Hello,

We scout container nurseries for growers, and we build and repair our own field equipment. Walking the rows of potted berry bushes takes more people than we can find. We need a small unmanned four-wheel field robot that drives along the rows and films the plants with a stereo camera. We plan to build 50 a year. It should be a sound middle-priced machine: cost matters, but a breakdown on a customer's site costs us more.

The aisles and our vans limit it to 1,050 mm long, 550 mm wide and 900 mm high, and to 120 kg empty. It must turn round within a 1.2 m wide space. It runs on gravel and ground fabric, over hoses and pot rims, so we want at least 120 mm free under it between the wheels. With 15 kg of extra instruments on its deck it must climb and hold on 15 degrees, and it should reach 1.3 m/s on the level.

A shift is four hours on one charge, at 240 W on average. Our chargers and spares are all 48 V. Overhead irrigation runs while it works, so IP54, from -10 to 40 °C, in full sun.

People work nearby. It needs a stop button and a warning light. When someone presses the button, or when the power fails, it must stop within 1 m on level ground and then stay put, on the slope too. A dead robot must still roll away by hand, without power.

Our software is tied to one stereo camera: 104 mm wide, 34 mm high and 40 mm deep, plus two lenses 66 mm apart. It must look forward from 500 to 650 mm above the ground. We also need satellite positioning, mobile data and a remote control link.

Our mechanics must be able to change a complete wheel in the field with hand tools.

Regards,
Field equipment, scouting services

**Design reasoning**

**What the rows ask for**

I size at the limit: 120 kg plus 15 kg, or 331 N a wheel.

- Slope of 15°: 135 × 9.81 × sin 15° = 343 N, or 19 N m a wheel on a 220 mm radius.
- Turning on the spot at a friction of 0.7: 0.7 × 331 × 253/315 × 0.22 = 41 N m a wheel; at 0.8, 47 N m.
- Energy: 240 W × 4 h = 960 Wh.

**Decisions**

1. **Turn on the spot, without steering gear.** Front steering at 30° on a 506 mm wheelbase gives a radius of 506/tan 30° = 876 mm at the rear axle's middle, so the circle far exceeds 1.2 m. Four swivelling wheels would fit, but need four more drives. I skid-steer: the tyres sweep a circle of about 1.02 m. The price is tyre scrub and the 41 N m above, which is the largest drive load.

2. **One gearless motor in each wheel.** Geared motors with chains would be lighter, but put reducers, chains and tensioners into wet grit. An outer-rotor motor with a 232 mm stator, 30 mm long, gives 16 kPa × 2π × 0.116² × 0.030 = 41 N m; it is rated at 40 N m, and its peak is 70 N m. The slope is continuous duty. Turns can exceed the rating briefly, so heating needs a test. At 65 rpm the 440 mm tyre runs at 1.5 m/s. The peak takes about 70/2.3 = 30 A, on a 35 A controller channel.

3. **Hold the wheel from one side.** A fork would need an outer leg and more width. A fixed 42CrMo4 axle carries a 6205 bearing inboard and a 6204 outboard, in two cast covers. In a hard turn the leg's face sees 331 N × 81 mm + 138 N × 220 mm = 57 N m. The flatted, bored axle there has a section modulus of about 1,230 mm³, so 46 MPa; the drive's fore-and-aft push adds about 4. A torque arm is pinched on the 19 mm flats, so that reversing meets no play there. Without the axle nut's friction its anchor screw, 38 mm out, would take 70/0.038 = 1.8 kN, or 103 MPa in an M6 thread's core.

4. **Rigid legs instead of rockers.** Rockers keep four wheels loaded on rough ground, but add pivots and height. At walking pace on gravel I rely on the pneumatic tyres. Each leg is a 106 × 12.7 mm S355 plate, welded to a box cross tube. Below the tube, 331 × 0.088 + 138 × 0.424 = 88 N m gives 31 MPa. One leg shape serves all four corners. On a larger hump a wheel will lift, which can double the stress; the welds' fatigue has to be worked out for that.

5. **Brakes that set when power goes.** The motors brake in normal driving, but can't hold without current. A gearless wheel has no fast shaft for a small brake, so each gets a bought 110 mm drum brake. A spring sets it and a solenoid holds it off.
   - The spring gives 4.3 N/mm: 154 N released and 128 N applied, on a 59 mm lever.
   - I estimate 25 N m a drum, to be tested. Four give 100/0.22 = 455 N against the slope's 343 N.
   - The solenoid pulls 190 N at 6 mm, against the 128 N there. With worn linings it starts at 9.9 mm against 111 N; its pull there, with a hot coil, has to be checked on the maker's force curve.
   - A wing screw under each lever lifts it by hand.
   - For a wheel change, a steel hook in the tool kit, 117 mm inside and cut from the levers' plate, grips the solenoid's case and the spring's seat. It is to hold the spring's 154 N while the wing screw is away, and isn't in the model yet.
   - The shroud alone would leave spray a 1.5 mm gap to the linings, so a V-ring on each drum rubs on the brake plate's 148 mm rim.

6. **The deck as structure and heat sink.** A 6.35 mm aluminium plate bolts onto the legs. The controllers sit directly on it, so that their heat can leave the sealed body without a fan. The 11 kg battery is strapped to the deck near the middle; the small modules stand on two bent shelves.

7. **A plastic tub that may grow in the sun.** The bellied nose can't leave a one-piece forming tool, and glass fibre means hand work on every shell. Rotational moulding in HDPE suits 50 a year. Over 336 mm and 35 K it moves 336 × 35 × 0.00015 = 1.8 mm, so each of 18 standoffs has 2.4 mm of room. Strips hold the floor on foam squeezed from 6 to 4.1 mm. The camera stands on the deck, where this movement can't shift its aim, and soft boots seal its lenses to the nose.

8. **A lid with one screw.** Many screws would even out the seal's pressure but slow every repair. A rear hook and one screw close a soft hollow seal from 10 to 6 mm. A 13 mm upstand inside it turns water back. A bonded frame stiffens the vacuum-formed ASA lid.

9. **Cables that let a wheel go.** The stator stands still, so its 8 mm cable leaves through the 12 mm axle bore without twisting, climbs the leg and ends in a plug under the deck. The 16 mm plug passes through the axle nut and the leg.

10. **One stop chain.** The stop button has a contact in the feed and one in the return of two contactors' coils. Opening either removes motor torque and lets the springs set the brakes. A safety board also watches the computer's heartbeat.

**Bought**

Motors, bearings, seals, tyres, drum brakes, solenoids, battery (48 V, 25 Ah), controllers, computer, receiver, radio, contactors, camera, antennas, beacon and panel controls.

**Making 50 a year**

- Deck, legs, torque arms, levers: laser-cut plate, then drilled. Flat outlines need no tooling.
- Shelves, straps, tray, brackets: laser-cut and bent, with one inside radius.
- Wheel covers, stator carriers: sand-cast A356 with draft, turned at bearings, spigots and seats.
- Rims, axles, sleeves, bushes: turned; the seal's track is hardened and ground.
- Tub: rotomoulded with rounded corners, openings routed afterwards.
- Lid: vacuum formed with 3° of draft.
- Foam gaskets, lid frame: laser-cut flat.

**Assembly**

1. Weld legs, cross tubes and rails in a jig; drill and tap the legs' tops; coat.
2. Build each stator on its axle and thread the cable; slip the V-ring on the drum and close the wheel between its covers.
3. Bed the deck on sealant and screw it down.
4. Equip the tub, set it on its foam and screw it from below.
5. Fit brakes, wheels, torque arms and nuts, then levers and solenoids. Set each stroke to 5.9 mm.
6. Fit camera, controllers, battery and shelves; plug in the harness.
7. Raise the wheels, fit the main fuse as the last electrical part, and test the stop chain.
8. Hook in the lid and tighten its screw.

To change a wheel: switch off, chock and jack up the robot. Turn the release screw in, so that the shoes let go of the drum, put the kit's hook on the solenoid and ease the screw by two turns. Unplug the motor, free the cable clip, loosen the pinch screw, remove nut, anchor screw and torque arm, and draw the wheel outward. With the new wheel on, turn the screw in again, take the hook off and back the screw out.

**Check against the brief**

- Length 946 of 1,050, width 492 of 550, height 800 of 900 mm over the whips: met.
- Mass: my budget was 90 kg; the pieces add up to an estimated 103 kg. Within 120 kg, to be weighed.
- Turning space 1.02 of 1.2 m: met.
- Clearance 139 mm, under the release screws, against 120: met.
- Fabric, hoses and pot rims: not shown. The buyer has to give their heights, for the climbing torque; scrub on the fabric needs a test.
- Speed 1.5 m/s, against 1.3: met by the motor's rating.
- Climbing 15°: met, 19 of 40 N m. Turning at full load exceeds the rating: to be tested.
- Holding on 15°: missed with one wheel lifted, otherwise to be tested. With 4 mm more plunger travel from wear, the torque falls to about 22 N m. With one wheel lifted, three new drums give 75/0.22 = 341 N and worn ones 66/0.22 = 300 N, less than the slope's 343 N. Springs and solenoids must grow until three worn drums hold, which costs room and current.
- Stopping: 1.5²/(2 × 455/135) + 0.15 = 0.48 m on the level, to be tested. Down a 15° slope at 1.5 m/s, fully laden, it would take about 2 m with new linings, and nearly 4 m with worn ones, which give 88/0.22 = 400 N against the slope's 343 N. With people nearby, the controllers have to cap the speed at 0.5 m/s on downhill slopes above 5°, which the receiver's inertial sensor reports. The robot gains 0.25 m/s before the drums bite, so with worn linings it takes 0.75²/(2 × 57/135) + 0.06 = 0.73 m at 15°. At 5° and 1.5 m/s the same sum gives 0.75 m. The brake test has to confirm the cap. With one wheel lifted, the drums don't stop it on 15° at all, new or worn.
- Payload 15 kg: drive and deck allow for it, but the deck has little free floor and no holes for instruments. Missed as a mounting place. A removable carrier on the deck must hold them above the lid; fixings, tipping, the antenna's view and a warning light that people ahead can still see have to be worked out.
- Four hours: 1,200/240 = 5 h with a new, warm battery, so met there if the 240 W holds. In frost the battery gives less: to be tested. Below 80% it misses the 960 Wh, and the pack must grow.
- 48 V: met by battery and drives. Whether the buyer's chargers suit lithium iron phosphate has to be asked.
- Full sun: not shown. The closed tub's inside temperature at 40 °C has to be worked out for battery, computer and controllers.
- IP54, and -10 to 40 °C: missed in frost, otherwise to be tested. The drums' V-rings add drag, and wet linings stay a risk until the test. The battery must not be charged in frost. Its protection board blocks the charger below 0 °C, but the motors' braking energy still comes in by the drive terminals. A resistor must take it, up to 343 × 0.5 = 172 W on the slope at the capped speed, and more for a moment in a stop; its switching, place and heat have to be worked out.
- Camera 566 mm high, within 500 to 650: met.
- Stop button, warning light, positioning and radio links: fitted.
- Rolling a dead robot: the drums can be freed, but slowly, at up to 22 turns on each of four screws. The push it then takes on gravel has to be measured.
- Wheel change with hand tools: to be tested. The release screw sits in the torque arm, which must come off, so the kit's hook has to hold the brake off meanwhile. Reaching in to the solenoid is the awkward step. A guard against a screw or hook left in place, which would keep that brake off at work, is missed: each lever needs a switch that lets the stop chain close only after the brake has set. Its place, sealing and wiring have to be worked out.
- 50 a year: the processes suit it. Price: not costed.

**Still open**

None of these changes is in the model that follows. Its release waits for:

- brake force
- switches on the brake levers
- the kit's hook
- the downhill speed cap
- braking energy in frost
- instrument carrier
- the tests, calculations and buyer's answers named above

design.py (build123d, millimetres) builds the pieces and their assembly, and ends with product, the parts list, where each made piece names the folder of its shop programs. Its other words: bodies: what moves as one, the first standing still; joins: how the copies of a body hold; joints: a tree, each at 0 in the pose drawn; stops: copies that meet at the end of a range; loops: pins that close a linkage; followers: pushed along until they touch; rolls: how it runs on the floor; springs: their two ends; cables: drawn only; order: each copy with the way it comes from, and how far; show: about six seconds of the product at work; along: threaded on before the wire is fixed; carries: the load of its use; yearly: how many are made in a year; spec: the ratings, loads, sizes and flows of such a product; drives: what moves each axis; tools: tool points with their payload. Part 1 of 3:

FILE: design.py
"""Nursery field robot: a skid-steered scout on four direct-drive hub motors.

Sizes are in the robot's own frame: the front is -x, the left side -y."""
import functools
import math

from build123d import *


UP = (Align.CENTER, Align.CENTER, Align.MIN)
DOWN = (Align.CENTER, Align.CENTER, Align.MAX)
CLEAR = {3: 3.4, 4: 4.5, 5: 5.5, 6: 6.6}  # clearance drills
PITCH = {3: 0.5, 4: 0.7, 5: 0.8, 6: 1.0}
LEAD = 0.6  # lead-in chamfers

# ---- Stance
HEADING = Rot(0, 0, 90)
WHEELBASE, TRACK = 506, 374
TYRE_D, TYRE_W = 440, 77
AXLE_X, AXLE_Z = WHEELBASE / 2, TYRE_D / 2
DECK_Z, DECK_T = 469, 6.35  # top of the deck
FRAME_Z = DECK_Z - DECK_T
# End (-1 front), side (-1 left), and where the valve stands
CORNERS = {"front left": (-1, -1, -12), "rear left": (1, -1, 17), "rear right": (1, 1, 100), "front right": (-1, 1, 30)}
VALVE_SWIVEL = (-90, 0, 0, 0)

RUBBER_T, SQUEEZE = 2, 0.8  # sealing washers, and the share of their thickness that is left
TUB_WALL, TUB_EDGE, TUB_CORNER, WAIST_BLEND, TUB_LEVELS = 4.5, 6, 12, 300, 17
STRIP, STRIP_PITCH, STRIP_POST = (270, 22, 3.42), 120, (7.1, 12)  # strips that hold the tub's floor down all round, and their standoffs
FOAM_T, FOAM_W, SEAL_GAP = 6, 10, STRIP_POST[1] - STRIP[2] - TUB_WALL  # foam under the tub and the beacon's bracket, and the gap that it is squeezed to
RIM_Z, TUB_Z = 636.2, DECK_Z + SEAL_GAP
NOSE_AT, NOSE_R = (-331, 568), 175  # the nose is an arc: x and z of its belly
TAIL_X, TAIL_Z, TAIL_R = 360, 556, 180  # the tail is upright above TAIL_Z
WAIST_X = 22
FLOOR_HALF, RIM_HALF = (194, 202, 196), (167, 201, 196)  # half widths at nose, waist and tail
UPSTAND_X, UPSTAND_HALF, UPSTAND_H, UPSTAND_FOOT = (-293, 327), (146.5, 178.5, 174), 13, 3  # stands inside the lid, locates it and turns water
MOUTH_X, MOUTH_HALF, MOUTH_R, MOUTH_Z = (-284, 305), (137, 169, 165), 20, RIM_Z + UPSTAND_H  # opening under the lid
STRIP_X, STRIP_Y, STRIP_OFF = (-284, 314), 170, 170  # the lines of the tub's screws
FLOOR_MID = sum(STRIP_X) / 2
STRIPS = [*[Pos(FLOOR_MID + e * STRIP_OFF, s * STRIP_Y) for e in (-1, 1) for s in (-1, 1)], *[Pos(x, 0) * Rot(0, 0, 90) for x in STRIP_X]]
TUB_BOLTS = [tuple((at * Pos(k * STRIP_PITCH, 0)).position)[:2] for at in STRIPS for k in (-1, 0, 1)]
TUB_BOLT_HOLE = 12  # 2.4 of room round each standoff: the corners move 1.8 against the deck in 35 K
EYE_D, EYE_Y, EYE_Z = 25, 33, 566
VENT_D, VENT_Y, VENT_Z = 8, 144, 528
WHIP_X, WHIP_Z, WHIP_D, WHIP_L, WHIP_OUT, WHIP_LEAN = -249, 594, 14, 203, 19.5, (8.5, 3)
SMA_D, SMA_HOLE, SMA_HEX = 6.35, 6.5, 2.5  # SMA bulkhead jack, 1/4-36
PANEL_Z, PANEL_HOLE, STOP_Y, ISOLATOR_Y, CHARGE_Y, BEACON_GLAND_Y = 594, 22.5, -105, -30, 28, 78  # controls on the tail
PANEL_KEY = 3.2  # the key notch of IEC 60947-5-1, out to 24.1

# ---- Lid
LID_Z, LID_WALL, LID_EDGE, LID_CORNER, LID_DRAFT, LID_RUN_ON = 639, 2.5, 9, 13, 3, 17
LID_X, LID_HALF = (-313, 357), (164, 198, 193)
# x, height at the side, height of the crown, half width of the spine's top and of its foot, height of the spine
LID_ROWS = [(-350, 648, 649, 20, 70, 0), (-260, 653, 665, 24, 78, 15), (-150, 658, 678, 32, 90, 23), (20, 664, 689, 44, 108, 18), (200, 663, 681, 58, 128, 7), (375, 657, 658, 70, 140, 0)]
BOSS_X, BOSS_Z, BOSS_R, BOSS_FOOT_R, BOSS_EDGE, BOSS_BLEND = -251, 704, 44, 58, 4, 10
SEAT_X, SEAT_Z, SEAT_R = -148, 704, 15  # the seat of the one lid screw
HOOK_W, HOOK_GRIP, HOOK_LEAD, GLUE_LINE = 60, 6, (5, 3), 0.1  # holds the tail of the lid under the upstand
PUCK_D, PUCK_H, PUCK_STUD = 66, 15, 12
GASKET_T, GASKET_W, GASKET_IN, GASKET_GAP = 10, 12, 4.5, 6  # hollow sponge D-seal, how far inside the lid's edge it lies, and its fitted height
LAND_T, LAND_W, LAND_CORNER, LAND_Z = 3, 17, 21, RIM_Z + GASKET_GAP  # flat frame in the lid that carries the seal and stiffens the edge
BEACON_X, BEACON_Y, BEACON_Z, BEACON_D, BEACON_H, BEACON_BASE, BEACON_BOLT = 400, 138, 618, 70, 88, 34, 24
BRACKET_X, BRACKET_BOLT_Z, BRACKET_T, BRACKET_LEG = TAIL_X + SEAL_GAP, 590, 3.04, 52

# ---- Tyre, rim and covers; z runs outboard from the wheel's middle plane
BEAD_R, BEAD_HALF, FLANGE_R, RIM_SIDE, WELL_R = 152.4, 27.3, 165, 34, 140.5  # tubeless rim 12 x MT 2.15
SEAT_TAPER, HUMP_Z, FLANGE_ROUND, BEAD_W, BEAD_FIT = 5, 14.3, 5, 8, 0.4  # its bead seats and safety humps; the tyre's bead, and how tight it sits
TREAD_PITCHES, TREAD_DEPTH, TREAD_DROP, GROOVE = 36, 3.5, 24, 2.6
TREAD = [(5, 69, 18, 0), (38, 69, 10, 0.42), (24, 54, 76, 0.25)]  # grooves: from and to in degrees round the crown, skew, place in the pitch
WALL_RINGS, WALL_RING_R, WALL_RIBS, WALL_RIB = (0.2, 0.86), 1.1, 72, (9, 2.5, 0.5)  # on each sidewall: two rings, by their share of its height, and short ribs between them
BODY_HALF, SPIGOT_Z = 20, 16  # the faces that the covers seat on, and the spigots' ends
RING_R, STEP_R, RING_HALF = 126, 124, 15.5  # seat of the magnet ring and the step that stops it
DISH_R, VALVE_R, VALVE_D, VALVE_THREAD, VALVE_DEPTH, VALVE_ROOM = 148.8, 141, 8, 9, 17, 9  # the outer cover is scalloped round the valve's seat
COVER_R, COVER_Z, BOLT_R, BOLTS, BOLT_DEPTH = 139.5, 25, 134, 10, 15
COVER_FOOT, COVER_WALL_R, COVER_FACE, COVER_ROOM, RIBS = (128, 27), 123, 43, (119, 38.5), 6
BEAD_RING, BEAD_TOP, PAD_ANGLE, PAD = (104.5, 110), 46, -126, (16, 34)
HUB_CAP_R, HUB_CAP_Z, HUB_BORE = 23, (47, 59), 40
BEARING_Z, END_PLAY, BEARING_BOSS_R, BEARING_FIT = 24, 0.2, 32, 0.006  # the bearings' inner faces
B6204, B6205, SEAL = (20, 47, 14, 28.6, 38.4), (25, 52, 15, 33.6, 43.4), (35, 45, 7)  # bore, outside, width, shoulders
SEAL_Z, SEAL_LIP = -50.5, (19, -52.5)
DRUM_R, DRUM_Z, LINER_R, LINER_Z = 65, -72.5, (55, 59), -47  # 110 mm brake drum
DRUM_SEAL_W = 10.5  # V-ring, as fitted between the drum's shoulder and the brake plate's rim

# ---- Motor
STATOR_R, STACK, SLOTS, POLES, AIR_GAP, MAGNET_T = (86, 116), 30, 36, 40, 1, 3
COIL_R, COIL_RISE, TOOTH_W = (93, 110), 7, 8
CARRIER_RIM_R, CARRIER_Z, CARRIER_WEB, CARRIER_HUB_R, WINDOWS, WINDOW_AT, WINDOW_D = 78, 20, 6, 26, 6, 51, 34
AXLE_END, AXLE_COLLAR, AXLE_FLATS, AXLE_THREAD, AXLE_BORE, AXLE_BORE_Z = (-127, 37.5), 34.925, 19, 24, 12, -13
AXLE_SEAT, AXLE_SHOULDER, COLLAR_Z = 30, 31.5, -6  # under the carrier, against the inboard bearing, and where the collar begins
CABLE_SLOT, CABLE_SLOT_Z, AXLE_NOSE, AXLE_WASHER_T = 10, (-23, -2.4), 3, 4
KEY, KEY_SEAT, KEY_TOP, KEYWAY_Z = (8, 7, 20), 11, 18.3, (-4, 29)  # DIN 6885, 8 x 7
CLIP_GROOVE = (28.6, 1.6)  # DIN 471, 30 x 1.5
STANDOFF_H, BOARD_T = 10, 1.6
HALL_R, HALL_SPAN, HALL_POST_R, HALL_POST_ANGLE, HALL_SENSOR_R, HALL_STEP, HALL_PLUG_R = (62, 116), 35, 82, 26, 113, 30, 68
HALL_BODY, HALL_SUNK = (1.6, 4.1, 3), 1  # flat TO-92 in a notch in the teeth, at the air gap
PHASE_X, PHASE_Y = (66.5, 74), (-21, -15, 15)  # solder pads for the cable and for the winding

# ---- Frame
LEG_Y, LEG_T, LEG_W = 93, 12.7, 106  # the inner face
LEG_Z = LEG_Y + LEG_T - TRACK / 2  # its outer face, as the wheel sees it
LEG_H = FRAME_Z - AXLE_Z
LEG_BOLT, LEG_BOLT_DEPTH, CLIP_AT, CLIP_REACH, CLIP_R = 30, 19, (-26, 118), 14, 5.8
CROSS, RAIL, RAIL_Y, VENT_HOLE = (50.8, 38.1, 3), (31.75, 31.75, 2), 50, 5  # box tubes; the rails leave the torch room at the legs
RAIL_L = WHEELBASE - CROSS[0]
DECK_X, DECK_HALF = (-306, 334), (191, 199, 193)
GLAND_D, GLAND_H, GLAND_THREAD, MOTOR_GLAND, BRAKE_GLAND = 16, 23, 12, (205, 17.5), (205, 79)
MOTOR_CABLE, THIN_CABLE, GROMMET_HOLE = 8, 4.5, 10  # the motor's has three thin-wall cores of 2.5 mm2, each 2.7 across, with the Hall wires between them
PLUG_D, PLUG_L, PLUG_THREAD, PLUG_Z = 16, 38, 13, (4, 12)  # the motor's plug, which passes through the axle's nut and the leg, and its socket's threaded nose

# ---- Spring-applied brakes and torque arms; places on the leg are measured from the axle, toward the robot's middle and up
CAM_R, CAM_ANGLE, CAM_D, CAM_FLATS, CAM_PLAY = 42, 114, 12, 9, 0.04
CAM_BUSH, CAM_FLANGE = (18, 12), (24, 3)  # sintered bush in the leg
BRAKE_BOLT_R, BRAKE_BOLT_ANGLE, PLATE_R, PLATE_Z = 38, 150, 73, -73.5
SHOE_Z, SHOE_PIVOT, SHOE_POST, SHOE_GAP, CAM_BLADE = (-72, -52), (-42, 9), (23, 22), 0.4, (16, 8)
LEVER_Y, LEVER_T, LEVER_ELBOW, LEVER_EYE, LEVER_HEEL = 83.2, 6.35, (19, 42), (44, 20), 12
SOLENOID_Y, SOLENOID_L, SOLENOID_LEAN, SOLENOID_EYE, ROD_EYE, PIVOT_D, BRAKE_STROKE = 68, 150, 5, 20, 12, 10, 5.9
SOLENOID_D, SOLENOID_Z, PLUNGER_D, POLE_Z, SPRING_SEAT = 45, (-14, -94), 20, -54, (30, 4)
BRAKE_SPRING = {"wire": 2.8, "outer": 29, "active_coils": 7, "free_length": 68, "fitted_length": 32}
ARM_R, ARM_END, ARM_BAR, ARM_SLIT, ARM_BRIDGE, PINCH_DEPTH = 22, 48, (-31, -15), 3, 5, 40
RELEASE_X, RELEASE_L, RELEASE_TURNS = 40, 50, 22  # wing screw that lifts the lever by hand, so that a dead robot can be pushed

# ---- Inside the tub
SHEET_T, BEND_R, SHEET_CORNER = 3.42, 3.5, 2
BATTERY, BATTERY_X, STRAP_X, STRAP_W, STRAP_HALF, PAD_T, FOOT_BOLT, FOOT_L = (280, 180, 138), 40, 80, 36, 97, 6, 15, 23
TRAY_T, TRAY_LIP, PAD_GAP = 1.9, 22, 4.2
BATTERY_Z = DECK_Z + TRAY_T
CONTROLLER, CONTROLLER_X, CONTROLLER_BOLT = (50, 150, 28), (-135, 272), (16, 82)
SHELF_L, SHELF_HALF, SHELF_H, SHELF_X, SHELF_BOLT = 90, (97, 117), 72, (-179, 235), 26
SHELF_Z = DECK_Z + SHELF_H
# Size, place on the shelf, and the tapped holes underneath
MODULES = {"Computer": ((88, 78, 44), (0, -52), [(x, y) for x in (-32, 32) for y in (-26, 26)]),
           "Receiver": ((42, 66, 22), (-23, 52), [(0, -22), (0, 22)]),
           "Radio": ((42, 66, 26), (23, 52), [(0, -22), (0, 22)]),
           "Converter": ((80, 42, 26), (0, -88), [(-30, 0), (30, 0)]),
           "Fuse holder": ((76, 20, 24), (0, -55), [(-28, 0), (28, 0)]),
           "Contactor": ((38, 38, 46), (-24, -22), [(0, -11), (0, 11)]),
           "Brake contactor": ((38, 38, 46), (24, -22), [(0, -11), (0, 11)]),
           "Fuse block": ((88, 36, 28), (0, 19), [(-30, 0), (30, 0)])}
SHELVES = (("Computer", "Receiver", "Radio"), ("Converter", "Fuse holder", "Contactor", "Brake contactor", "Fuse block"))
SAFETY_BOARD, SAFETY_AT, SAFETY_BOLT = (88, 68), (0, 75), (39, 25)
SAFETY_PLUGS = {"supply": (-22, -28), "contactor": (-8.5, -28), "brake contactor": (6, -28), "stop": (22.5, -28), "beacon": (22, 28), "computer": (-20, 28)}
POST_D, POST_DEPTH, SHIM_T = 15.875, 18, 1.6  # washers under the post set the squeeze of the lid's gasket
CLAMP_X, CLAMP_Y, CLAMP_ROOM, CLAMP_WALL = (-70, 20, 110), 139, (30, 6.2), 1.5  # harness clamps on the deck
CAMERA, CAMERA_X, CAMERA_BOLT, CAMERA_FOOT, CAMERA_LENS = (40, 104, 34), -269, 22, 38, 20.5
BOOT_L = 25  # soft foam boots, squeezed by 7.5 with 14 N each


def polar(radius, angle):
    return radius * math.cos(math.radians(angle)), radius * math.sin(math.radians(angle))


def ring(points):
    """A section to revolve about z, from (r, z) corners. A third number rounds that corner."""
    with BuildSketch(Plane.XZ, mode=Mode.PRIVATE) as section:
        Polygon(*[p[:2] for p in points], align=None)
        for r, z, radius in [p for p in points if len(p) > 2]:
            fillet(section.vertices().sort_by_distance((r, z))[0], radius)
    return section.sketch


def rounded_plan(ends, half, corner, inset=0):
    """The outline of deck, gasket or opening."""
    with BuildSketch(mode=Mode.PRIVATE) as outline:
        Polygon(*plan(ends, half), align=None)
        fillet([v for v in outline.vertices() if abs(v.X - WAIST_X) < 1], WAIST_BLEND)
        fillet([v for v in outline.vertices() if abs(v.X) > AXLE_X], corner)
        if inset:
            offset(amount=-inset)
    return outline.sketch


# ---------------------------------------------------------------- Shell


def plan(ends, half):
    """The six corners of tub or lid, seen from above."""
    side = list(zip((ends[0], WAIST_X, ends[1]), half))
    return [(x, -y) for x, y in side] + side[::-1]


def tub_level(z):
    """Nose, tail and half widths of the tub at height z."""
    share = (z - DECK_Z) / (RIM_Z - DECK_Z)
    nose = NOSE_AT[0] + NOSE_R - math.sqrt(NOSE_R**2 - (z - NOSE_AT[1]) ** 2)
    tail = TAIL_X - TAIL_R + math.sqrt(TAIL_R**2 - min(z - TAIL_Z, 0) ** 2)
    return (nose, tail), [low + (high - low) * share for low, high in zip(FLOOR_HALF, RIM_HALF)]


@functools.cache
def tub_body(wall=0):
    """The tub as a solid; with wall, the room inside it."""
    upstand = Plane.XY.offset(RIM_Z - wall) * rounded_plan(UPSTAND_X, UPSTAND_HALF, TUB_CORNER + UPSTAND_FOOT, wall)
    with BuildPart() as body:
        for k in range(TUB_LEVELS):
            z = DECK_Z + (RIM_Z - DECK_Z) * (k - 1) / (TUB_LEVELS - 3)
            ends, half = tub_level(z)
            slopes = [math.hypot(1, b - a) for a, b in zip(ends, tub_level(z + 1)[0])]
            flare = (half[1] - half[0]) / (WAIST_X - ends[0])
            with BuildSketch(Plane.XY.offset(z)) as level:
                Polygon(*plan((ends[0] + wall * slopes[0], ends[1] - wall * slopes[1]), (half[0] - wall * (1 - flare), half[1] - wall, half[2] - wall)), align=None)
                fillet([v for v in level.vertices() if abs(v.X - WAIST_X) < 1], WAIST_BLEND)
                fillet([v for v in level.vertices() if abs(v.X) > AXLE_X], TUB_CORNER - wall)
        loft()
        split(bisect_by=Plane.XY.offset(TUB_Z + wall), keep=Keep.TOP)
        split(bisect_by=Plane.XY.offset(RIM_Z - wall), keep=Keep.BOTTOM)
        for end in (0, -1):
            fillet(body.faces().sort_by(Axis.Z)[end].edges(), TUB_EDGE - wall)
        extrude(upstand, amount=UPSTAND_H, dir=(0, 0, 1))
        rim = next(face for face in body.faces() if face.inner_wires())
        fillet(rim.inner_wires()[0].edges(), UPSTAND_FOOT + wall)
        fillet(body.faces().sort_by(Axis.Z)[-1].edges(), TUB_EDGE - wall)
    return body.part


def lid_section(x, side, crown, top, foot, rise, drop):
    """The lid's roof across x: a shallow crown with a spine on it."""
    edge = RIM_HALF[1] + 14
    shares = [(0.6 * top, 0.99), (top, 0.9), ((top + foot) / 2, 0.42), (foot, 0.05), ((foot + edge) / 2, 0), (edge, 0)]
    half = [(y, crown - (crown - side) * (y / RIM_HALF[1]) ** 2 + rise * share - drop) for y, share in shares]
    points = [(-y, z) for y, z in half[::-1]] + [(0, crown + rise - drop)] + half
    with BuildSketch(Plane.YZ.offset(x)) as section:
        with BuildLine():
            Spline(*points)
            Polyline(points[-1], (edge, EYE_Z), (-edge, EYE_Z), points[0])
        make_face()
    return section.sketch


@functools.cache
def lid_body(wall=0, below=0):
    """The lid as a solid; with wall, the room inside it, which is also the forming tool. below: how far it runs on under the rim."""
    sections = [lid_section(*row, 1.03 * wall) for row in LID_ROWS]
    lean = math.tan(math.radians(LID_DRAFT))
    with BuildPart() as boss:
        with Locations((BOSS_X, 0, LID_Z)):
            Cone(BOSS_FOOT_R - wall, BOSS_R - 0.85 * wall, BOSS_Z - LID_Z - wall, align=UP)
        fillet(boss.edges().group_by(Axis.Z)[-1], BOSS_EDGE - wall)
    with BuildPart() as roof:
        loft(sections)
        add(boss.part)
        fillet([e for e in roof.edges(Select.NEW) if e.center().Z < BOSS_Z - BOSS_EDGE], BOSS_BLEND + wall)
    with BuildPart() as body:
        with BuildSketch(Plane.XY.offset(LID_Z - below)) as outline:
            Polygon(*plan(LID_X, LID_HALF), align=None)
            fillet([v for v in outline.vertices() if abs(v.X - WAIST_X) < 1], WAIST_BLEND)
            fillet([v for v in outline.vertices() if abs(v.X) > AXLE_X], LID_CORNER)
            if wall:
                offset(amount=below * lean - wall)
        extrude(amount=BOSS_Z - LID_Z + below + 5, taper=LID_DRAFT)
        skirt = body.part
        add(roof.part, mode=Mode.INTERSECT)
        on_skirt = lambda e: all(skirt.shell().distance_to(e @ t) < 0.01 for t in (0.2, 0.8))
        fillet([e for e in body.edges() if e.bounding_box().min.Z > LID_Z + 1 and on_skirt(e)], LID_EDGE - wall)
        with Locations((SEAT_X, 0, SEAT_Z - wall)):
            Cone(SEAT_R + 20 - wall / 4, SEAT_R - wall / 4, 12, align=DOWN)
    return body.part


def on_side(side):
    """Where a whip's socket sits on the tub: z points out of the wall."""
    def half(x, z):
        ends, widths = tub_level(z)
        return widths[0] + (widths[1] - widths[0]) * (x - ends[0]) / (WAIST_X - ends[0])
    y = half(WHIP_X, WHIP_Z)
    out = Vector(y - half(WHIP_X + 1, WHIP_Z), side, y - half(WHIP_X, WHIP_Z + 1))
    return Plane((WHIP_X, side * y, WHIP_Z), x_dir=Vector(0, 0, 1) - out * (out.Z / out.dot(out)), z_dir=out)


def on_nose(y, z):
    x = tub_level(z)[0][0]
    return Plane((x, y, z), x_dir=(0, 1, 0), z_dir=(x - NOSE_AT[0] - NOSE_R, 0, z - NOSE_AT[1]))


def on_tail(y, z=PANEL_Z):
    return Plane((TAIL_X, y, z), x_dir=(0, 1, 0), z_dir=(1, 0, 0))


BEACON_BOLTS = [on_tail(BEACON_Y + s * BEACON_BOLT, BRACKET_BOLT_Z) for s in (-1, 1)]
TUB_HOLES = [*[(Plane((NOSE_AT[0], s * EYE_Y, EYE_Z), z_dir=(-1, 0, 0)), EYE_D) for s in (-1, 1)],
             *[(on_nose(s * VENT_Y, VENT_Z), VENT_D + 0.3) for s in (-1, 1)],
             *[(on_side(s), SMA_HOLE) for s in (-1, 1)],
             *[hole for y in (STOP_Y, ISOLATOR_Y, CHARGE_Y) for hole in ((on_tail(y, PANEL_Z + PANEL_HOLE / 2), PANEL_KEY), (on_tail(y), PANEL_HOLE))],
             (on_tail(BEACON_GLAND_Y), GLAND_D + 0.5), *[(at, TUB_BOLT_HOLE - 1) for at in BEACON_BOLTS]]


def round_screws(out):
    """The rectangle that lies so far outside the lines of the tub's screws."""
    with BuildSketch(mode=Mode.PRIVATE) as outline:
        with Locations((FLOOR_MID, 0)):
            RectangleRounded(STRIP_X[1] - STRIP_X[0] + 2 * out, 2 * (STRIP_Y + out), abs(out))
    return outline.sketch


def floor_openings():
    """What the tub's floor leaves open: the deck's middle, and the standoffs."""
    middle = round_screws(-STRIP[1] / 2)
    with BuildSketch(mode=Mode.PRIVATE) as openings:
        add(middle)
        with Locations(*TUB_BOLTS):
            Circle(TUB_BOLT_HOLE / 2)
    return openings.sketch


def make_deck_gasket():
    """A narrow ring under the tub's walls, outside all holes; it takes 50 N from each screw."""
    inside, outside = [round_screws(TUB_BOLT_HOLE / 2 + 0.5 + w) for w in (0, FOAM_W)]
    with BuildPart() as gasket:
        extrude(outside, amount=FOAM_T)
        extrude(inside, amount=FOAM_T, mode=Mode.SUBTRACT)
    return gasket.part


def make_clamp_strip():
    with BuildPart() as strip:
        with BuildSketch():
            RectangleRounded(*STRIP[:2], 4)
            with GridLocations(STRIP_PITCH, 0, 3, 1):
                Circle(STRIP_POST[0] / 2, mode=Mode.SUBTRACT)
        extrude(amount=STRIP[2])
    return strip.part


def make_tub():
    skin, room, mouth, openings = tub_body(), tub_body(TUB_WALL), rounded_plan(MOUTH_X, MOUTH_HALF, MOUTH_R), floor_openings()
    with BuildPart() as tub:
        add(skin)
        add(room, mode=Mode.SUBTRACT)
        extrude(Plane.XY.offset(MOUTH_Z) * mouth, amount=TUB_WALL + 1, both=True, mode=Mode.SUBTRACT)
        extrude(Plane.XY.offset(TUB_Z) * openings, amount=TUB_WALL + 1, both=True, mode=Mode.SUBTRACT)
        for at, d in TUB_HOLES:
            with Locations(at.location):
                Cylinder(d / 2, 4 * TUB_WALL, mode=Mode.SUBTRACT)
    return tub.part


LID_HOLES = [(BOSS_X, BOSS_Z, PUCK_STUD + 0.5), (SEAT_X, SEAT_Z, 10.5)]


def make_lid():
    skin, room = lid_body(), lid_body(LID_WALL, LID_RUN_ON)
    with BuildPart() as lid:
        add(skin)
        add(room, mode=Mode.SUBTRACT)
        for x, z, d in LID_HOLES:
            with Locations((x, 0, z)):
                Cylinder(d / 2, 4 * LID_WALL, mode=Mode.SUBTRACT)
    return lid.part


def make_lid_hook():
    """Bonded under the lid's roof; its toe slides under the tub's upstand and squeezes the gasket."""
    room = lid_body(LID_WALL, LID_RUN_ON)
    profile = [(-16, -10, 4), (HOOK_GRIP + HOOK_LEAD[0], -10, 1.5), (HOOK_GRIP + HOOK_LEAD[0], -HOOK_LEAD[1], 1), (HOOK_GRIP, 0), (-4, 0, 2), (-4, 30), (-44, 30), (-44, 26), (-16, 15, 10)]
    with BuildPart() as hook:
        extrude(Pos(MOUTH_X[1], 0, MOUTH_Z - TUB_WALL - 0.1) * ring(profile), amount=HOOK_W / 2, both=True)
        add(Pos(0, 0, -GLUE_LINE) * room, mode=Mode.INTERSECT)
    return hook.part


def make_lid_frame():
    """Solvent-bonded inside the lid's skirt."""
    skirt = LID_WALL + (LAND_Z + LAND_T - LID_Z) * math.tan(math.radians(LID_DRAFT))
    outside, inside = rounded_plan(LID_X, LID_HALF, LID_CORNER, skirt), rounded_plan(LID_X, LID_HALF, LAND_CORNER, LAND_W)
    with BuildPart() as frame:
        extrude(outside, amount=LAND_T, dir=(0, 0, 1))
        extrude(inside, amount=LAND_T, dir=(0, 0, 1), mode=Mode.SUBTRACT)
    return frame.part


def make_gasket():  # at its free height about the middle of its gap, and without its hollow
    """Hangs from the lid's frame, and presses on the flat of the tub's rim with 0.04 N/mm; where the lid's sides give most, 2.3 of its squeeze of 4 is left."""
    outside, inside = [rounded_plan(LID_X, LID_HALF, LAND_CORNER, GASKET_IN + w) for w in (0, GASKET_W)]
    with BuildPart() as gasket:
        extrude(outside, amount=GASKET_T, dir=(0, 0, -1))
        extrude(inside, amount=GASKET_T, dir=(0, 0, -1), mode=Mode.SUBTRACT)
        fillet(gasket.edges().group_by(Axis.Z)[0], 3)
    return gasket.part


# ---------------------------------------------------------------- Wheel and hub motor
def bead_seat(z):
    return BEAD_R - (BEAD_HALF - z) * math.tan(math.radians(SEAT_TAPER))


def make_tyre():
    crown, half = TYRE_D / 2, TYRE_W / 2
    shoulder, widest = (crown - TREAD_DROP, half - 1), (FLANGE_R + 19, half)
    arc_r = (TREAD_DROP**2 + shoulder[1] ** 2) / (2 * TREAD_DROP)
    on = lambda angle, rise: (crown - arc_r + polar(arc_r + rise, angle)[0], polar(arc_r + rise, angle)[1])
    on_flange = [(FLANGE_R - FLANGE_ROUND + r, BEAD_HALF + FLANGE_ROUND - z) for r, z in (polar(FLANGE_ROUND, a) for a in (30, 60, 90))]
    grooves = []
    for first, last, skew, phase in TREAD:
        middle = (first + last) / 2
        with BuildPart() as groove:
            with BuildSketch(Plane.XZ):
                with BuildLine():
                    ThreePointArc(*[on(a, -TREAD_DEPTH) for a in (first, middle, last)])
                    Polyline(on(last, -TREAD_DEPTH), on(last, 7), on(middle, 9), on(first, 7), on(first, -TREAD_DEPTH))
                make_face()
            extrude(amount=GROOVE / 2, both=True)
        (r, z), (out, across) = on(middle, 0), polar(1, middle)
        slanted = groove.part.rotate(Axis((r, 0, z), (out, 0, across)), skew)
        for side, shift in ((slanted, 0), (slanted.mirror(Plane.XY), 0.5)):
            grooves += [side.rotate(Axis.Z, (k + phase + shift) * 360 / TREAD_PITCHES) for k in range(TREAD_PITCHES)]
    with BuildPart() as tyre:
        with BuildSketch(Plane.XZ):
            with BuildLine():
                for s in (1, -1):
                    at = lambda *points: [(r, s * z) for r, z in points]
                    sidewall = ThreePointArc(*at((FLANGE_R + 1, BEAD_HALF + 3), widest, shoulder))
                    Line(*at((FLANGE_R + 1, BEAD_HALF + 3), on_flange[0]))
                    ThreePointArc(*at(*on_flange))
                    Polyline(*at(on_flange[-1], (BEAD_R + 2, BEAD_HALF), *[(bead_seat(z) - BEAD_FIT, z) for z in (BEAD_HALF - 2, BEAD_HALF - BEAD_W)], (FLANGE_R, BEAD_HALF - 7)))
                    ThreePointArc(*at((FLANGE_R, BEAD_HALF - 7), (widest[0], half - 6), (shoulder[0] - 2, half - 8)))
                ThreePointArc(shoulder, (crown, 0), (shoulder[0], -shoulder[1]))
                ThreePointArc((shoulder[0] - 2, half - 8), (crown - 9, 0), (shoulder[0] - 2, 8 - half))
            make_face()
            with Locations(*[((sidewall @ share).X, s * (sidewall @ share).Y) for share in WALL_RINGS for s in (-1, 1)]):
                Circle(WALL_RING_R)
        revolve(axis=Axis.Z)
        with Locations((0, 0, half - 1), (0, 0, 1 - half)), PolarLocations(widest[0] + 1, WALL_RIBS, start_angle=1):
            Box(*WALL_RIB[:2], 2 + 2 * WALL_RIB[2])
        add(grooves, mode=Mode.SUBTRACT)
    return tyre.part


# Half of the rim: its side from the flange's tip inward, and the tyre's bed from the flange to the well
RIM_DISH = [(FLANGE_R - 2, RIM_SIDE), (FLANGE_R - 4, RIM_SIDE - 2), (BEAD_R, RIM_SIDE - 2), (DISH_R, RIM_SIDE - 6), (DISH_R, BODY_HALF)]
RIM_BED = [(FLANGE_R, BEAD_HALF, FLANGE_ROUND), (BEAD_R, BEAD_HALF, 2.5), (bead_seat(HUMP_Z + 3.2), HUMP_Z + 3.2, 3), (BEAD_R + 1, HUMP_Z - 2.5, 3), (WELL_R, 9, 3)]
RIM_BORE = [(RING_R + LEAD, BODY_HALF), (RING_R, BODY_HALF - LEAD), (RING_R, -RING_HALF), (STEP_R, -RING_HALF), (STEP_R, LEAD - BODY_HALF), (STEP_R + LEAD, -BODY_HALF)]
BOLT_PLACES = [polar(BOLT_R, (k + 0.5) * 360 / BOLTS) for k in range(BOLTS)]


def make_rim():
    half = RIM_DISH[::-1] + [(FLANGE_R - LEAD, RIM_SIDE), (FLANGE_R, RIM_SIDE - LEAD)] + RIM_BED
    with BuildPart() as rim:
        revolve(ring(half + [(r, -z, *more) for r, z, *more in half[::-1]] + RIM_BORE[::-1]), Axis.Z)
        for s, align in ((1, DOWN), (-1, UP)):
            with Locations(*[(x, y, s * BODY_HALF) for x, y in BOLT_PLACES]):
                Cylinder(5 / 2, BOLT_DEPTH, align=align, mode=Mode.SUBTRACT)
        with Locations((VALVE_R, 0, BODY_HALF)):
            Cylinder(VALVE_D / 2, VALVE_DEPTH, align=DOWN, mode=Mode.SUBTRACT)
    return rim.part


def make_valve():
    """Its tall hexagon stands clear of the rim for a spanner, and presses the seal; the elbow swivels."""
    with BuildPart() as valve:
        Cylinder(VALVE_D / 2, VALVE_THREAD, align=DOWN)
        Cylinder(6.5, 1.5, align=UP)
        with BuildSketch():
            RegularPolygon(10 / 2, 6, major_radius=False)
        extrude(amount=16)
        with Locations((0, 0, 18)):
            Sphere(4.2)
        with Locations(Location((0, 0, 18), (0, 62, 0))):
            Cylinder(3.2, 20, align=UP)
            with Locations((0, 0, 20)):
                Cylinder(4.4, 11, align=UP)  # dust cap
        Cylinder(1.5, 20, mode=Mode.SUBTRACT)
    return valve.part


def cover_section(spigot):
    """What both covers share, from the bead's inner foot round the flange to the bearing boss."""
    room_r, room_z = COVER_ROOM
    return [(BEAD_RING[0] - 1, COVER_FACE, 2), (BEAD_RING[0], BEAD_TOP), (BEAD_RING[1], BEAD_TOP), (BEAD_RING[1] + 1, COVER_FACE, 2), (COVER_WALL_R, COVER_FACE, 6),
            (COVER_WALL_R + 2.5, COVER_FOOT[1], 2), COVER_FOOT, (COVER_FOOT[0], COVER_Z), (COVER_R - LEAD, COVER_Z), (COVER_R, COVER_Z - LEAD), (COVER_R, BODY_HALF),
            (spigot, BODY_HALF), (spigot, SPIGOT_Z + LEAD), (spigot - LEAD, SPIGOT_Z), (room_r + 0.5, SPIGOT_Z), (room_r - 1, room_z, 4),
            (BEARING_BOSS_R + 1, room_z, 3), (BEARING_BOSS_R, BEARING_Z)]


def cover_ribs():
    floor = COVER_ROOM[1]
    half = [(6, floor + 1), (6, floor + 0.1), (2.7, floor + 0.1, 2.5), (2.2, floor - 6, 1)]
    with BuildPart() as rib:
        extrude(Pos(0, BEARING_BOSS_R - 2) * ring(half + [(-x, *rest) for x, *rest in half[::-1]]), amount=COVER_ROOM[0] - BEARING_BOSS_R + 4, dir=(0, 1, 0))
    return [at * rib.part for at in PolarLocations(0, RIBS).locations]


SPIGOT_PLAY = 0.03
OUTER_BORE = [(B6204[1] / 2 + LEAD, BEARING_Z), (B6204[1] / 2 - BEARING_FIT, BEARING_Z + LEAD), (B6204[1] / 2 - BEARING_FIT, BEARING_Z + B6204[2] + END_PLAY), (HUB_BORE / 2, BEARING_Z + B6204[2] + END_PLAY), (HUB_BORE / 2, HUB_CAP_Z[0])]
INNER_BORE = [(B6205[1] / 2 + LEAD, BEARING_Z), (B6205[1] / 2 - BEARING_FIT, BEARING_Z + LEAD), (B6205[1] / 2 - BEARING_FIT, BEARING_Z + B6205[2]), (SEAL[1] / 2 + LEAD, BEARING_Z + B6205[2]),
              (SEAL[1] / 2, BEARING_Z + B6205[2] + 1.2), (SEAL[1] / 2, -SEAL_Z), (SEAL_LIP[0], -SEAL_Z), (SEAL_LIP[0], -SEAL_LIP[1])]


OUTER_DISH = [(HUB_CAP_R + 3, HUB_CAP_Z[0]), (HUB_CAP_R + 6, COVER_FACE + 2), (73, COVER_FACE), (76, COVER_FACE + 1.5), (80, COVER_FACE + 1.5), (83, COVER_FACE)]
INNER_DRUM = [(BEARING_BOSS_R - 4, -SEAL_LIP[1]), (BEARING_BOSS_R - 1, COVER_FACE + 1, 2), (LINER_R[0] + 1, COVER_FACE + 1, 2), (LINER_R[0] + 1.3, -LINER_Z), (LINER_R[1], -LINER_Z),
              (LINER_R[1], -DRUM_Z - LEAD), (LINER_R[1] + LEAD, -DRUM_Z), (DRUM_R - 0.5, -DRUM_Z), (DRUM_R - 0.5, -DRUM_Z - 4 - DRUM_SEAL_W), (DRUM_R + 0.5, -DRUM_Z - 4 - DRUM_SEAL_W), (DRUM_R + 1, COVER_FACE, 4)]


def cover_pad():
    """The flat on the bead that takes the maker's plate."""
    with BuildPart() as pad:
        with BuildSketch(Plane.XY.offset(BEAD_TOP)):
            with PolarLocations(BEAD_RING[0] + PAD[0] / 2 - 1.5, 1, start_angle=PAD_ANGLE):
                Trapezoid(PAD[1], PAD[0] - 3, 62, rotation=-90)
        extrude(amount=-6, taper=-8)
    return pad.part


def cover_scallop():
    with BuildPart() as scallop:
        with Locations((VALVE_R, 0, BODY_HALF)):
            Cone(VALVE_ROOM - 0.3, VALVE_ROOM + 0.3, 20)
    return scallop.part


def make_outer_cover():
    ribs, pad, scallop = cover_ribs(), cover_pad(), cover_scallop()
    with BuildPart() as cover:
        revolve(ring(OUTER_DISH + cover_section(RING_R - SPIGOT_PLAY) + OUTER_BORE), Axis.Z)
        add([*ribs, pad])
        add(scallop, mode=Mode.SUBTRACT)
        with Locations(*[(x, y, BODY_HALF) for x, y in BOLT_PLACES]):
            Cylinder(CLEAR[5] / 2, COVER_Z - BODY_HALF, align=UP, mode=Mode.SUBTRACT)
    return cover.part


def make_inner_cover():
    """Drawn like the outer cover, with +z away from the motor."""
    ribs = cover_ribs()
    with BuildPart() as cover:
        revolve(ring(INNER_DRUM + cover_section(STEP_R - SPIGOT_PLAY) + INNER_BORE), Axis.Z)
        add(ribs)
        with Locations(*[(x, y, BODY_HALF) for x, y in BOLT_PLACES]):
            Cylinder(CLEAR[5] / 2, COVER_Z - BODY_HALF, align=UP, mode=Mode.SUBTRACT)
    return cover.part


CAP_FIT, LINER_FIT = 0.04, 0.05  # interference on the radius; both are knurled
CAP_H = HUB_CAP_Z[1] - HUB_CAP_Z[0]
CAP_SPIGOT = [(HUB_BORE / 2 + CAP_FIT - LEAD, -7), (HUB_BORE / 2 + CAP_FIT, LEAD - 7), (HUB_BORE / 2 + CAP_FIT, 0), (HUB_CAP_R, 0)]
CAP_CROWN = [(HUB_CAP_R - 4, CAP_H), (HUB_CAP_R - 1, CAP_H), (HUB_CAP_R, CAP_H - 1), (HUB_CAP_R, 0)]


def make_hub_cap():
    with BuildPart() as cap:
        revolve(ring([(0, -7), *CAP_SPIGOT, *CAP_CROWN[-2::-1], (HUB_CAP_R - 4, CAP_H - 1.5), (0, CAP_H - 1.5)]), Axis.Z)
    return cap.part


LINER_H = LINER_Z - DRUM_Z


def make_drum_liner():
    bore, outside = LINER_R[0], LINER_R[1] + LINER_FIT
    with BuildPart() as liner:
        revolve(ring([(bore, 0), (outside, 0), (outside, LINER_H - 1), (outside - LEAD, LINER_H), (bore, LINER_H)]), Axis.Z)
    return liner.part


# The flats run on into the sleeve, so that the nut clamps torque arm, leg, sleeve and bearing; the carrier is shrunk on, 0.03 tight and with retaining compound, so its key sees no load
THREAD_START, FLATS_Z, SEAT_SHAFT_R = LEG_Z - 2 * LEG_T, LEG_Z + 2, AXLE_SEAT / 2 + 0.015
AXLE_INBOARD = [(AXLE_THREAD / 2 - AXLE_NOSE, AXLE_END[0]), (AXLE_THREAD / 2, AXLE_END[0] + AXLE_NOSE), (AXLE_THREAD / 2, FLATS_Z), (B6205[0] / 2, FLATS_Z + 2),
                (B6205[0] / 2, -BEARING_Z), (AXLE_SHOULDER / 2, -BEARING_Z), (AXLE_SHOULDER / 2, COLLAR_Z - 3), (AXLE_COLLAR / 2, COLLAR_Z), (AXLE_COLLAR / 2, 0)]
AXLE_OUTBOARD = [(B6204[0] / 2 - LEAD, AXLE_END[1]), (B6204[0] / 2, AXLE_END[1] - LEAD), (B6204[0] / 2, BEARING_Z), (SEAT_SHAFT_R - 1, BEARING_Z), (SEAT_SHAFT_R, BEARING_Z - 0.6),
                 (SEAT_SHAFT_R, 0), (AXLE_COLLAR / 2, 0)]


def make_axle():
    with BuildPart() as axle:
        revolve(ring([(0, AXLE_BORE_Z + 0.3 * AXLE_BORE), (AXLE_BORE / 2, AXLE_BORE_Z), (AXLE_BORE / 2, AXLE_END[0] + LEAD / 2), (AXLE_BORE / 2 + LEAD / 2, AXLE_END[0]), *AXLE_INBOARD, *AXLE_OUTBOARD[-2::-1], (0, AXLE_END[1])]), Axis.Z)
        with BuildSketch(Plane.XY.offset(CARRIER_Z)):  # circlip groove
            Circle(AXLE_COLLAR / 2)
            Circle(CLIP_GROOVE[0] / 2, mode=Mode.SUBTRACT)
        extrude(amount=CLIP_GROOVE[1], mode=Mode.SUBTRACT)
        with Locations(*[(s * (AXLE_FLATS / 2 + 5), 0, FLATS_Z) for s in (-1, 1)]):  # flats that take the motor's torque
            Box(10, AXLE_COLLAR, FLATS_Z - AXLE_END[0], align=DOWN, mode=Mode.SUBTRACT)
        with BuildSketch(Plane.YZ.offset(-2)):  # the cable leaves the bore here
            with Locations((0, sum(CABLE_SLOT_Z) / 2)):
                SlotOverall(CABLE_SLOT_Z[1] - CABLE_SLOT_Z[0], CABLE_SLOT, rotation=90)
        extrude(amount=AXLE_COLLAR, mode=Mode.SUBTRACT)
        with BuildSketch(Plane.YZ.offset(-KEY_SEAT)):
            with Locations((0, sum(KEYWAY_Z) / 2)):
                SlotOverall(KEYWAY_Z[1] - KEYWAY_Z[0], KEY[0], rotation=90)
        extrude(amount=-KEY[1], mode=Mode.SUBTRACT)
    return axle.part


SLEEVE_L, SLEEVE_BORE_R = -BEARING_Z - B6205[2] - LEG_Z, B6205[0] / 2 + 0.08
SLEEVE = [(SEAL[0] / 2 - 1.5, SLEEVE_L), (SEAL[0] / 2, SLEEVE_L - 4), (SEAL[0] / 2, 0)]  # lead-in for the seal to DIN 3760
SLEEVE_BORE = [(SLEEVE_BORE_R + LEAD, SLEEVE_L), (SLEEVE_BORE_R, SLEEVE_L - LEAD), (SLEEVE_BORE_R, 0)]


def make_axle_sleeve():
    """The wheel's wide seat on the leg, and the seal's track; it goes in from outside, with the lip."""
    with BuildPart() as sleeve:
        revolve(ring(SLEEVE + SLEEVE_BORE[::-1]), Axis.Z)
    return sleeve.part


STATOR_SEAT_R = STATOR_R[0] - 0.04  # the stator is bonded: a press fit would let go in frost
HALL_POSTS, HALL_Z = [polar(HALL_POST_R, s * HALL_POST_ANGLE) for s in (-1, 1)], -STACK / 2 - STANDOFF_H
HALL_SENSORS = [Rot(0, 0, k * HALL_STEP) for k in (-1, 0, 1)]
CARRIER_SEAT = [(STATOR_SEAT_R - LEAD, -STACK / 2), (STATOR_SEAT_R, 1 - STACK / 2), (STATOR_SEAT_R, STACK / 2), (STATOR_R[0] + 2.5, STACK / 2), (STATOR_R[0] + 2.5, CARRIER_Z)]
CARRIER_BORE = [(AXLE_SEAT / 2 + LEAD, 0), (AXLE_SEAT / 2, LEAD), (AXLE_SEAT / 2, CARRIER_Z)]


def make_stator_carrier():
    web = CARRIER_Z - CARRIER_WEB
    with BuildPart() as carrier:
        revolve(ring([(CARRIER_HUB_R, 0), (CARRIER_HUB_R + 1, web, 3), (CARRIER_RIM_R - 1.5, web, 3), (CARRIER_RIM_R, -STACK / 2), *CARRIER_SEAT, *CARRIER_BORE[::-1]]), Axis.Z)
        with Locations((0, 0, web)):
            with PolarLocations(WINDOW_AT, WINDOWS):
                Cone(WINDOW_D / 2 + 0.4, WINDOW_D / 2, CARRIER_WEB, align=UP, mode=Mode.SUBTRACT)
        with Locations((-KEY_TOP / 2, 0, 0)):
            Box(KEY_TOP, KEY[0], CARRIER_Z, align=UP, mode=Mode.SUBTRACT)
        with Locations(*[(x, y, -STACK / 2) for x, y in HALL_POSTS]):
            Cylinder(3 / 2, 10, align=UP, mode=Mode.SUBTRACT)
    return carrier.part


def make_stator_stack():
    with BuildPart() as stack:
        with BuildSketch():
            Circle(STATOR_R[1])
            Circle(STATOR_R[0], mode=Mode.SUBTRACT)
            with PolarLocations(0, SLOTS):  # slots between parallel teeth, nearly shut by the teeth's shoes
                wide = lambda r: r * math.tan(math.pi / SLOTS) - TOOTH_W / 2
                half = [(COIL_R[0] - 1, wide(COIL_R[0] - 1)), (COIL_R[1] + 2, wide(COIL_R[1] + 2)), (STATOR_R[1] - 2, 1.3), (STATOR_R[1] + 1, 1.3)]
                Polygon(*[(r, -y) for r, y in half], *half[::-1], align=None, mode=Mode.SUBTRACT)
        extrude(amount=STACK / 2, both=True)
        with Locations(*HALL_SENSORS), Locations((STATOR_R[1], 0, -STACK / 2)):
            Box(2 * HALL_BODY[0] + GLUE_LINE, HALL_BODY[1] + GLUE_LINE, HALL_SUNK + HALL_BODY[2], align=UP, mode=Mode.SUBTRACT)
    return stack.part


def make_hall_sensor():  # its leads are drawn as far as the board's face
    """About the motor's axis, on +x; the leads are cranked inward to their pads."""
    r, foot = STATOR_R[1] - HALL_BODY[0] / 2, HALL_SUNK - STACK / 2
    lead = [(r, foot), (r, HALL_Z + 6), (HALL_SENSOR_R, HALL_Z + 3), (HALL_SENSOR_R, HALL_Z)]
    with BuildPart() as sensor:
        with Locations((r, 0, foot)):
            Box(*HALL_BODY, align=UP)
        with BuildSketch(*[Plane.XZ.offset(k * 1.27) for k in (-1, 0, 1)]):
            Polygon(*[(x - 0.2, z) for x, z in lead], *[(x + 0.2, z) for x, z in lead[::-1]], align=None)
        extrude(amount=0.2, both=True)
    return sensor.part


def make_stator_winding():
    with BuildPart() as coil:
        with BuildSketch(Plane.YZ.offset(COIL_R[0])):
            RectangleRounded(TOOTH_W + 7.6, STACK + 2 * COIL_RISE, 6)
            Rectangle(TOOTH_W, STACK, mode=Mode.SUBTRACT)
        extrude(amount=COIL_R[1] - COIL_R[0])
    with BuildPart() as winding:
        with PolarLocations(0, SLOTS, start_angle=180 / SLOTS):
            add(coil.part)
        with Locations((0, 0, -STACK / 2 - 3.5)):  # the laced links from coil to coil
            Cylinder(COIL_R[0] + 1.5, 5)
            Cylinder(COIL_R[0] - 3.5, 5, mode=Mode.SUBTRACT)
    return winding.part


def make_rotor_ring():
    with BuildPart() as iron:
        Cylinder(RING_R - GLUE_LINE, 2 * RING_HALF)
        chamfer(iron.edges().filter_by(GeomType.CIRCLE), LEAD / 2)
        Cylinder(STATOR_R[1] + AIR_GAP + MAGNET_T, 2 * RING_HALF, mode=Mode.SUBTRACT)
    return iron.part


def make_rotor_magnets():
    face = STATOR_R[1] + AIR_GAP
    with BuildPart() as magnets:
        with BuildSketch():
            Circle(face + MAGNET_T)
            Circle(face, mode=Mode.SUBTRACT)
            with PolarLocations(face, POLES):
                Rectangle(2 * MAGNET_T - 1.6, 1.2, mode=Mode.SUBTRACT)
        extrude(amount=RING_HALF, both=True)
    return magnets.part


def make_hall_board():
    with BuildPart() as board:
        with BuildSketch():
            with BuildLine():
                for r in HALL_R:
                    ThreePointArc(*[polar(r, a) for a in (-HALL_SPAN, 0, HALL_SPAN)])
                for a in (-HALL_SPAN, HALL_SPAN):
                    Line(*[polar(r, a) for r in HALL_R])
            make_face()
            with Locations(*HALL_POSTS):
                Circle(3.2 / 2, mode=Mode.SUBTRACT)
            with Locations(*[(x, y) for x in PHASE_X for y in PHASE_Y]):
                Circle(3 / 2, mode=Mode.SUBTRACT)
        extrude(amount=BOARD_T, dir=(0, 0, 1))
    return board.part


def make_shaft_seal():
    r, h, w = SEAL[0] / 2, (SEAL[1] - SEAL[0]) / 2, SEAL[2]
    case = [(0.93, 0), (1, 0.1), (1, 0.9), (0.93, 1), (0.76, 1), (0.72, 0.95), (0.72, 0.28)]
    lip = [(0.3, 0.28), (0.25, 0.42), (0.36, 0.56), (0.36, 0.88), (0.3, 0.95), (0.23, 0.95), (0, 0.72), (0.205, 0.28), (0.22, 0)]
    with BuildPart() as seal:
        revolve(ring([(r + a * h, b * w) for a, b in case] + [(r + a * w, b * w) for a, b in lip]), Axis.Z)
    return seal.part


def make_drum_seal():
    """V-ring that turns with the drum; its lip rubs on the brake plate's rim, at z = 0."""
    section = [(0, DRUM_SEAL_W), (7, DRUM_SEAL_W), (7, 5), (2.5, 3.2), (7.5, 1), (7, 0), (0, 2.6)]
    with BuildPart() as v_ring:
        revolve(ring([(DRUM_R - 0.5 + r, z) for r, z in section]), Axis.Z)
    return v_ring.part


def make_bearing_ring(size, outer):
    bore, outside, width, shoulder, _ = size
    low, high, c = (shoulder / 2 + 0.1, outside / 2, 0.5) if outer else (bore / 2, shoulder / 2, 0.5)
    with BuildPart() as race:
        if outer:  # with the balls and the seals, which lie below the faces
            revolve(ring([(low, 1), (size[4] / 2, 1), (size[4] / 2, 0), (high - c, 0), (high, c), (high, width - c), (high - c, width), (size[4] / 2, width), (size[4] / 2, width - 1), (low, width - 1)]), Axis.Z)
        else:
            revolve(ring([(low + c, 0), (high, 0), (high, width), (low + c, width), (low, width - c), (low, c)]), Axis.Z)
    return race.part


def make_key():
    with BuildPart() as key:
        Box(KEY[1], KEY[0], KEY[2], align=(Align.MAX, Align.CENTER, Align.MIN))
        chamfer(key.edges().filter_by(Axis.Z), 0.3)
    return key.part


def make_axle_seal():
    """Shuts the axle's bore round the cable; drawn at its free outside size."""
    with BuildPart() as seal:
        Cylinder(AXLE_BORE / 2 + 0.4, 12, align=UP)
        Cylinder(MOTOR_CABLE / 2, 12, align=UP, mode=Mode.SUBTRACT)
    return seal.part


def make_circlip():
    with BuildPart() as clip:
        with BuildSketch():
            with Locations((0.9, 0)):
                Circle(CLIP_GROOVE[0] / 2 + 2.6)
            with Locations((-16.1, 0)):
                RectangleRounded(5.8, 12.2, 1.8)
            Circle(CLIP_GROOVE[0] / 2, mode=Mode.SUBTRACT)
            with Locations((-16.1, 0)):
                Rectangle(10, 4.2, mode=Mode.SUBTRACT)
                with GridLocations(0, 8.2, 1, 2):
                    Circle(1, mode=Mode.SUBTRACT)
        extrude(amount=CLIP_GROOVE[1] - 0.1)
    return clip.part


# ---------------------------------------------------------------- Frame and brakes
CAM_AT = polar(CAM_R, CAM_ANGLE)

BRAKE_BOLTS = [polar(BRAKE_BOLT_R, CAM_ANGLE + s * BRAKE_BOLT_ANGLE) for s in (-1, 1)]
HANGER_AT = tuple(a + b for a, b in zip(LEVER_EYE, polar(SOLENOID_L, 90 + SOLENOID_LEAN)))
LEG_TAPS = [(*HANGER_AT, 6), (*CLIP_AT, 5)]


def make_leg():
    """x toward the robot's middle, y up from the axle; the same on both faces, so one piece serves all four corners."""
    with BuildPart() as leg:
        with BuildSketch():
            Circle(LEG_W / 2)
            Rectangle(LEG_W, LEG_H, align=(Align.CENTER, Align.MIN))
        extrude(amount=LEG_T / 2, both=True)
        with BuildSketch():
            Circle(AXLE_THREAD / 2 + 0.15)
            Rectangle(AXLE_FLATS + 0.3, LEG_W, mode=Mode.INTERSECT)
            for (x, y), d in [(CAM_AT, CAM_BUSH[0]), *[(at, CLEAR[6]) for at in BRAKE_BOLTS], *[(at[:2], at[2]) for at in LEG_TAPS]]:
                with Locations((x, y)):
                    Circle(d / 2)
        extrude(amount=LEG_T, both=True, mode=Mode.SUBTRACT)
        with Locations(*[Location((s * LEG_BOLT, LEG_H, 0), (-90, 0, 0)) for s in (-1, 1)]):
            Cylinder(6 / 2, LEG_BOLT_DEPTH, align=DOWN, mode=Mode.SUBTRACT)
    return leg.part


PINCH_AT, ANCHOR_AT = (-ARM_R, sum(ARM_BAR) / 2), BRAKE_BOLTS[0]


def torque_arm_outline():
    with BuildSketch(mode=Mode.PRIVATE) as outline:
        Circle(ARM_R)
        Polygon((-ARM_R, 0), (-ARM_R, ARM_BAR[0]), (ARM_END, ARM_BAR[0]), (ARM_END, ARM_BAR[1]), (0, ARM_BAR[1]), align=None)
        fillet([v for v in outline.vertices() if v.Y < ARM_BAR[1] + 1], 3)
        with BuildSketch(mode=Mode.SUBTRACT):
            Circle(AXLE_THREAD / 2 + 0.25)
            Rectangle(AXLE_FLATS + 0.2, 2 * ARM_R, mode=Mode.INTERSECT)
            SlotCenterPoint((0, ARM_BAR[0]), (0, ARM_R - ARM_BRIDGE - ARM_SLIT / 2), ARM_SLIT)
    return outline.sketch


def make_torque_arm():
    """Drawn like the leg. Its screw pinches it on the axle's flats, so that the reversing torque meets no play; its end carries the brake's release screw."""
    outline = torque_arm_outline()
    with BuildPart() as arm:
        extrude(outline, amount=LEG_T / 2, both=True)
        with Locations(ANCHOR_AT):
            Cylinder(CLEAR[6] / 2, LEG_T, mode=Mode.SUBTRACT)
        with Locations(Location((*PINCH_AT, 0), (0, 90, 0))):
            Cylinder(CLEAR[6] / 2, ARM_R, align=UP, mode=Mode.SUBTRACT)
            Cylinder(6 / 2, PINCH_DEPTH, align=UP, mode=Mode.SUBTRACT)
        with Locations((RELEASE_X, PINCH_AT[1])):
            Cylinder(6 / 2, ARM_BAR[1] - ARM_BAR[0], rotation=(90, 0, 0), mode=Mode.SUBTRACT)
    return arm.part


def box_tube(section, length):
    """Along x, with a vent underneath for welding and coating."""
    wide, high, wall = section
    with BuildPart() as tube:
        with BuildSketch(Plane.YZ):
            RectangleRounded(wide, high, 1.5 * wall)
            RectangleRounded(wide - 2 * wall, high - 2 * wall, 0.5 * wall, mode=Mode.SUBTRACT)
        extrude(amount=length / 2, both=True)
        Cylinder(VENT_HOLE / 2, high, align=DOWN, mode=Mode.SUBTRACT)
    return tube.part


def make_cross_tube():
    return box_tube(CROSS, 2 * LEG_Y)


def make_rail():
    return box_tube(RAIL, RAIL_L)


DECK_BOLTS = [(e * AXLE_X + d * LEG_BOLT, s * (LEG_Y + LEG_T / 2)) for e in (-1, 1) for s in (-1, 1) for d in (-1, 1)]
GLANDS = [(e * x, s * y) for x, y in (MOTOR_GLAND, BRAKE_GLAND) for e, s, _ in CORNERS.values()]
CONTROLLER_BOLTS = [(x + d * CONTROLLER_BOLT[0], s * CONTROLLER_BOLT[1]) for x in CONTROLLER_X for d in (-1, 1) for s in (-1, 1)]
STRAP_BOLTS = [(BATTERY_X + d * STRAP_X, s * (STRAP_HALF + FOOT_BOLT)) for d in (-1, 1) for s in (-1, 1)]
SHELF_BOLTS = [(x + d * SHELF_BOLT, s * (half + FOOT_BOLT)) for x, half in zip(SHELF_X, SHELF_HALF) for d in (-1, 1) for s in (-1, 1)]
CAMERA_BOLTS = [(CAMERA_X + CAMERA_FOOT - 12, s * CAMERA_BOLT) for s in (-1, 1)]
DECK_TAPS = [*[(*at, 4) for at in CONTROLLER_BOLTS + SHELF_BOLTS + CAMERA_BOLTS + STRAP_BOLTS], *[(*at, GLAND_D) for at in GLANDS]]
SINK_D = 13.5


def make_deck():
    outline = rounded_plan(DECK_X, DECK_HALF, TUB_CORNER / 2)
    with BuildPart() as deck:
        extrude(outline, amount=DECK_T, dir=(0, 0, 1))
        for x, y, d in DECK_TAPS + [(*at, CLEAR[4]) for at in TUB_BOLTS]:
            with Locations((x, y, 0)):
                Cylinder(d / 2, DECK_T, align=UP, mode=Mode.SUBTRACT)
        with Locations(*[(x, y, DECK_T) for x, y in DECK_BOLTS]):
            CounterSinkHole(CLEAR[6] / 2, SINK_D / 2, counter_sink_angle=90)
    return deck.part


PLATE_BOLTS = [polar(BRAKE_BOLT_R, s * BRAKE_BOLT_ANGLE) for s in (-1, 1)]


# The bought drum brake is drawn in the wheel's z, with its cam on +x
def make_brake_plate():
    with BuildPart() as plate:
        revolve(ring([(SEAL[0] / 2 + 0.2, LEG_Z), (PLATE_R - 3, LEG_Z), (PLATE_R + 1, LEG_Z + 4), (PLATE_R + 1, DRUM_Z + 4), (DRUM_R + 1, DRUM_Z + 4), (DRUM_R + 1, PLATE_Z), (SEAL[0] / 2 + 1.2, PLATE_Z), (SEAL[0] / 2 + 0.2, PLATE_Z - 1)]), Axis.Z)
        with Locations(*[(SHOE_PIVOT[0], s * SHOE_PIVOT[1], PLATE_Z) for s in (-1, 1)]):  # anchor pins
            Cylinder(6, SHOE_Z[0] - PLATE_Z - 0.1, align=UP)
            Cylinder(4, SHOE_Z[1] - PLATE_Z + 0.1, align=UP)
            with Locations((0, 0, SHOE_Z[1] - PLATE_Z + 0.1)):
                Cylinder(5.5, 1.2, align=UP)
        for (x, y), d in [((CAM_R, 0), CAM_D + 0.1), *[(at, 6) for at in PLATE_BOLTS]]:
            with Locations((x, y, LEG_Z)):
                Cylinder(d / 2, PLATE_Z - LEG_Z, align=UP, mode=Mode.SUBTRACT)
    return plate.part


SHOE_MID = sum(SHOE_Z) / 2
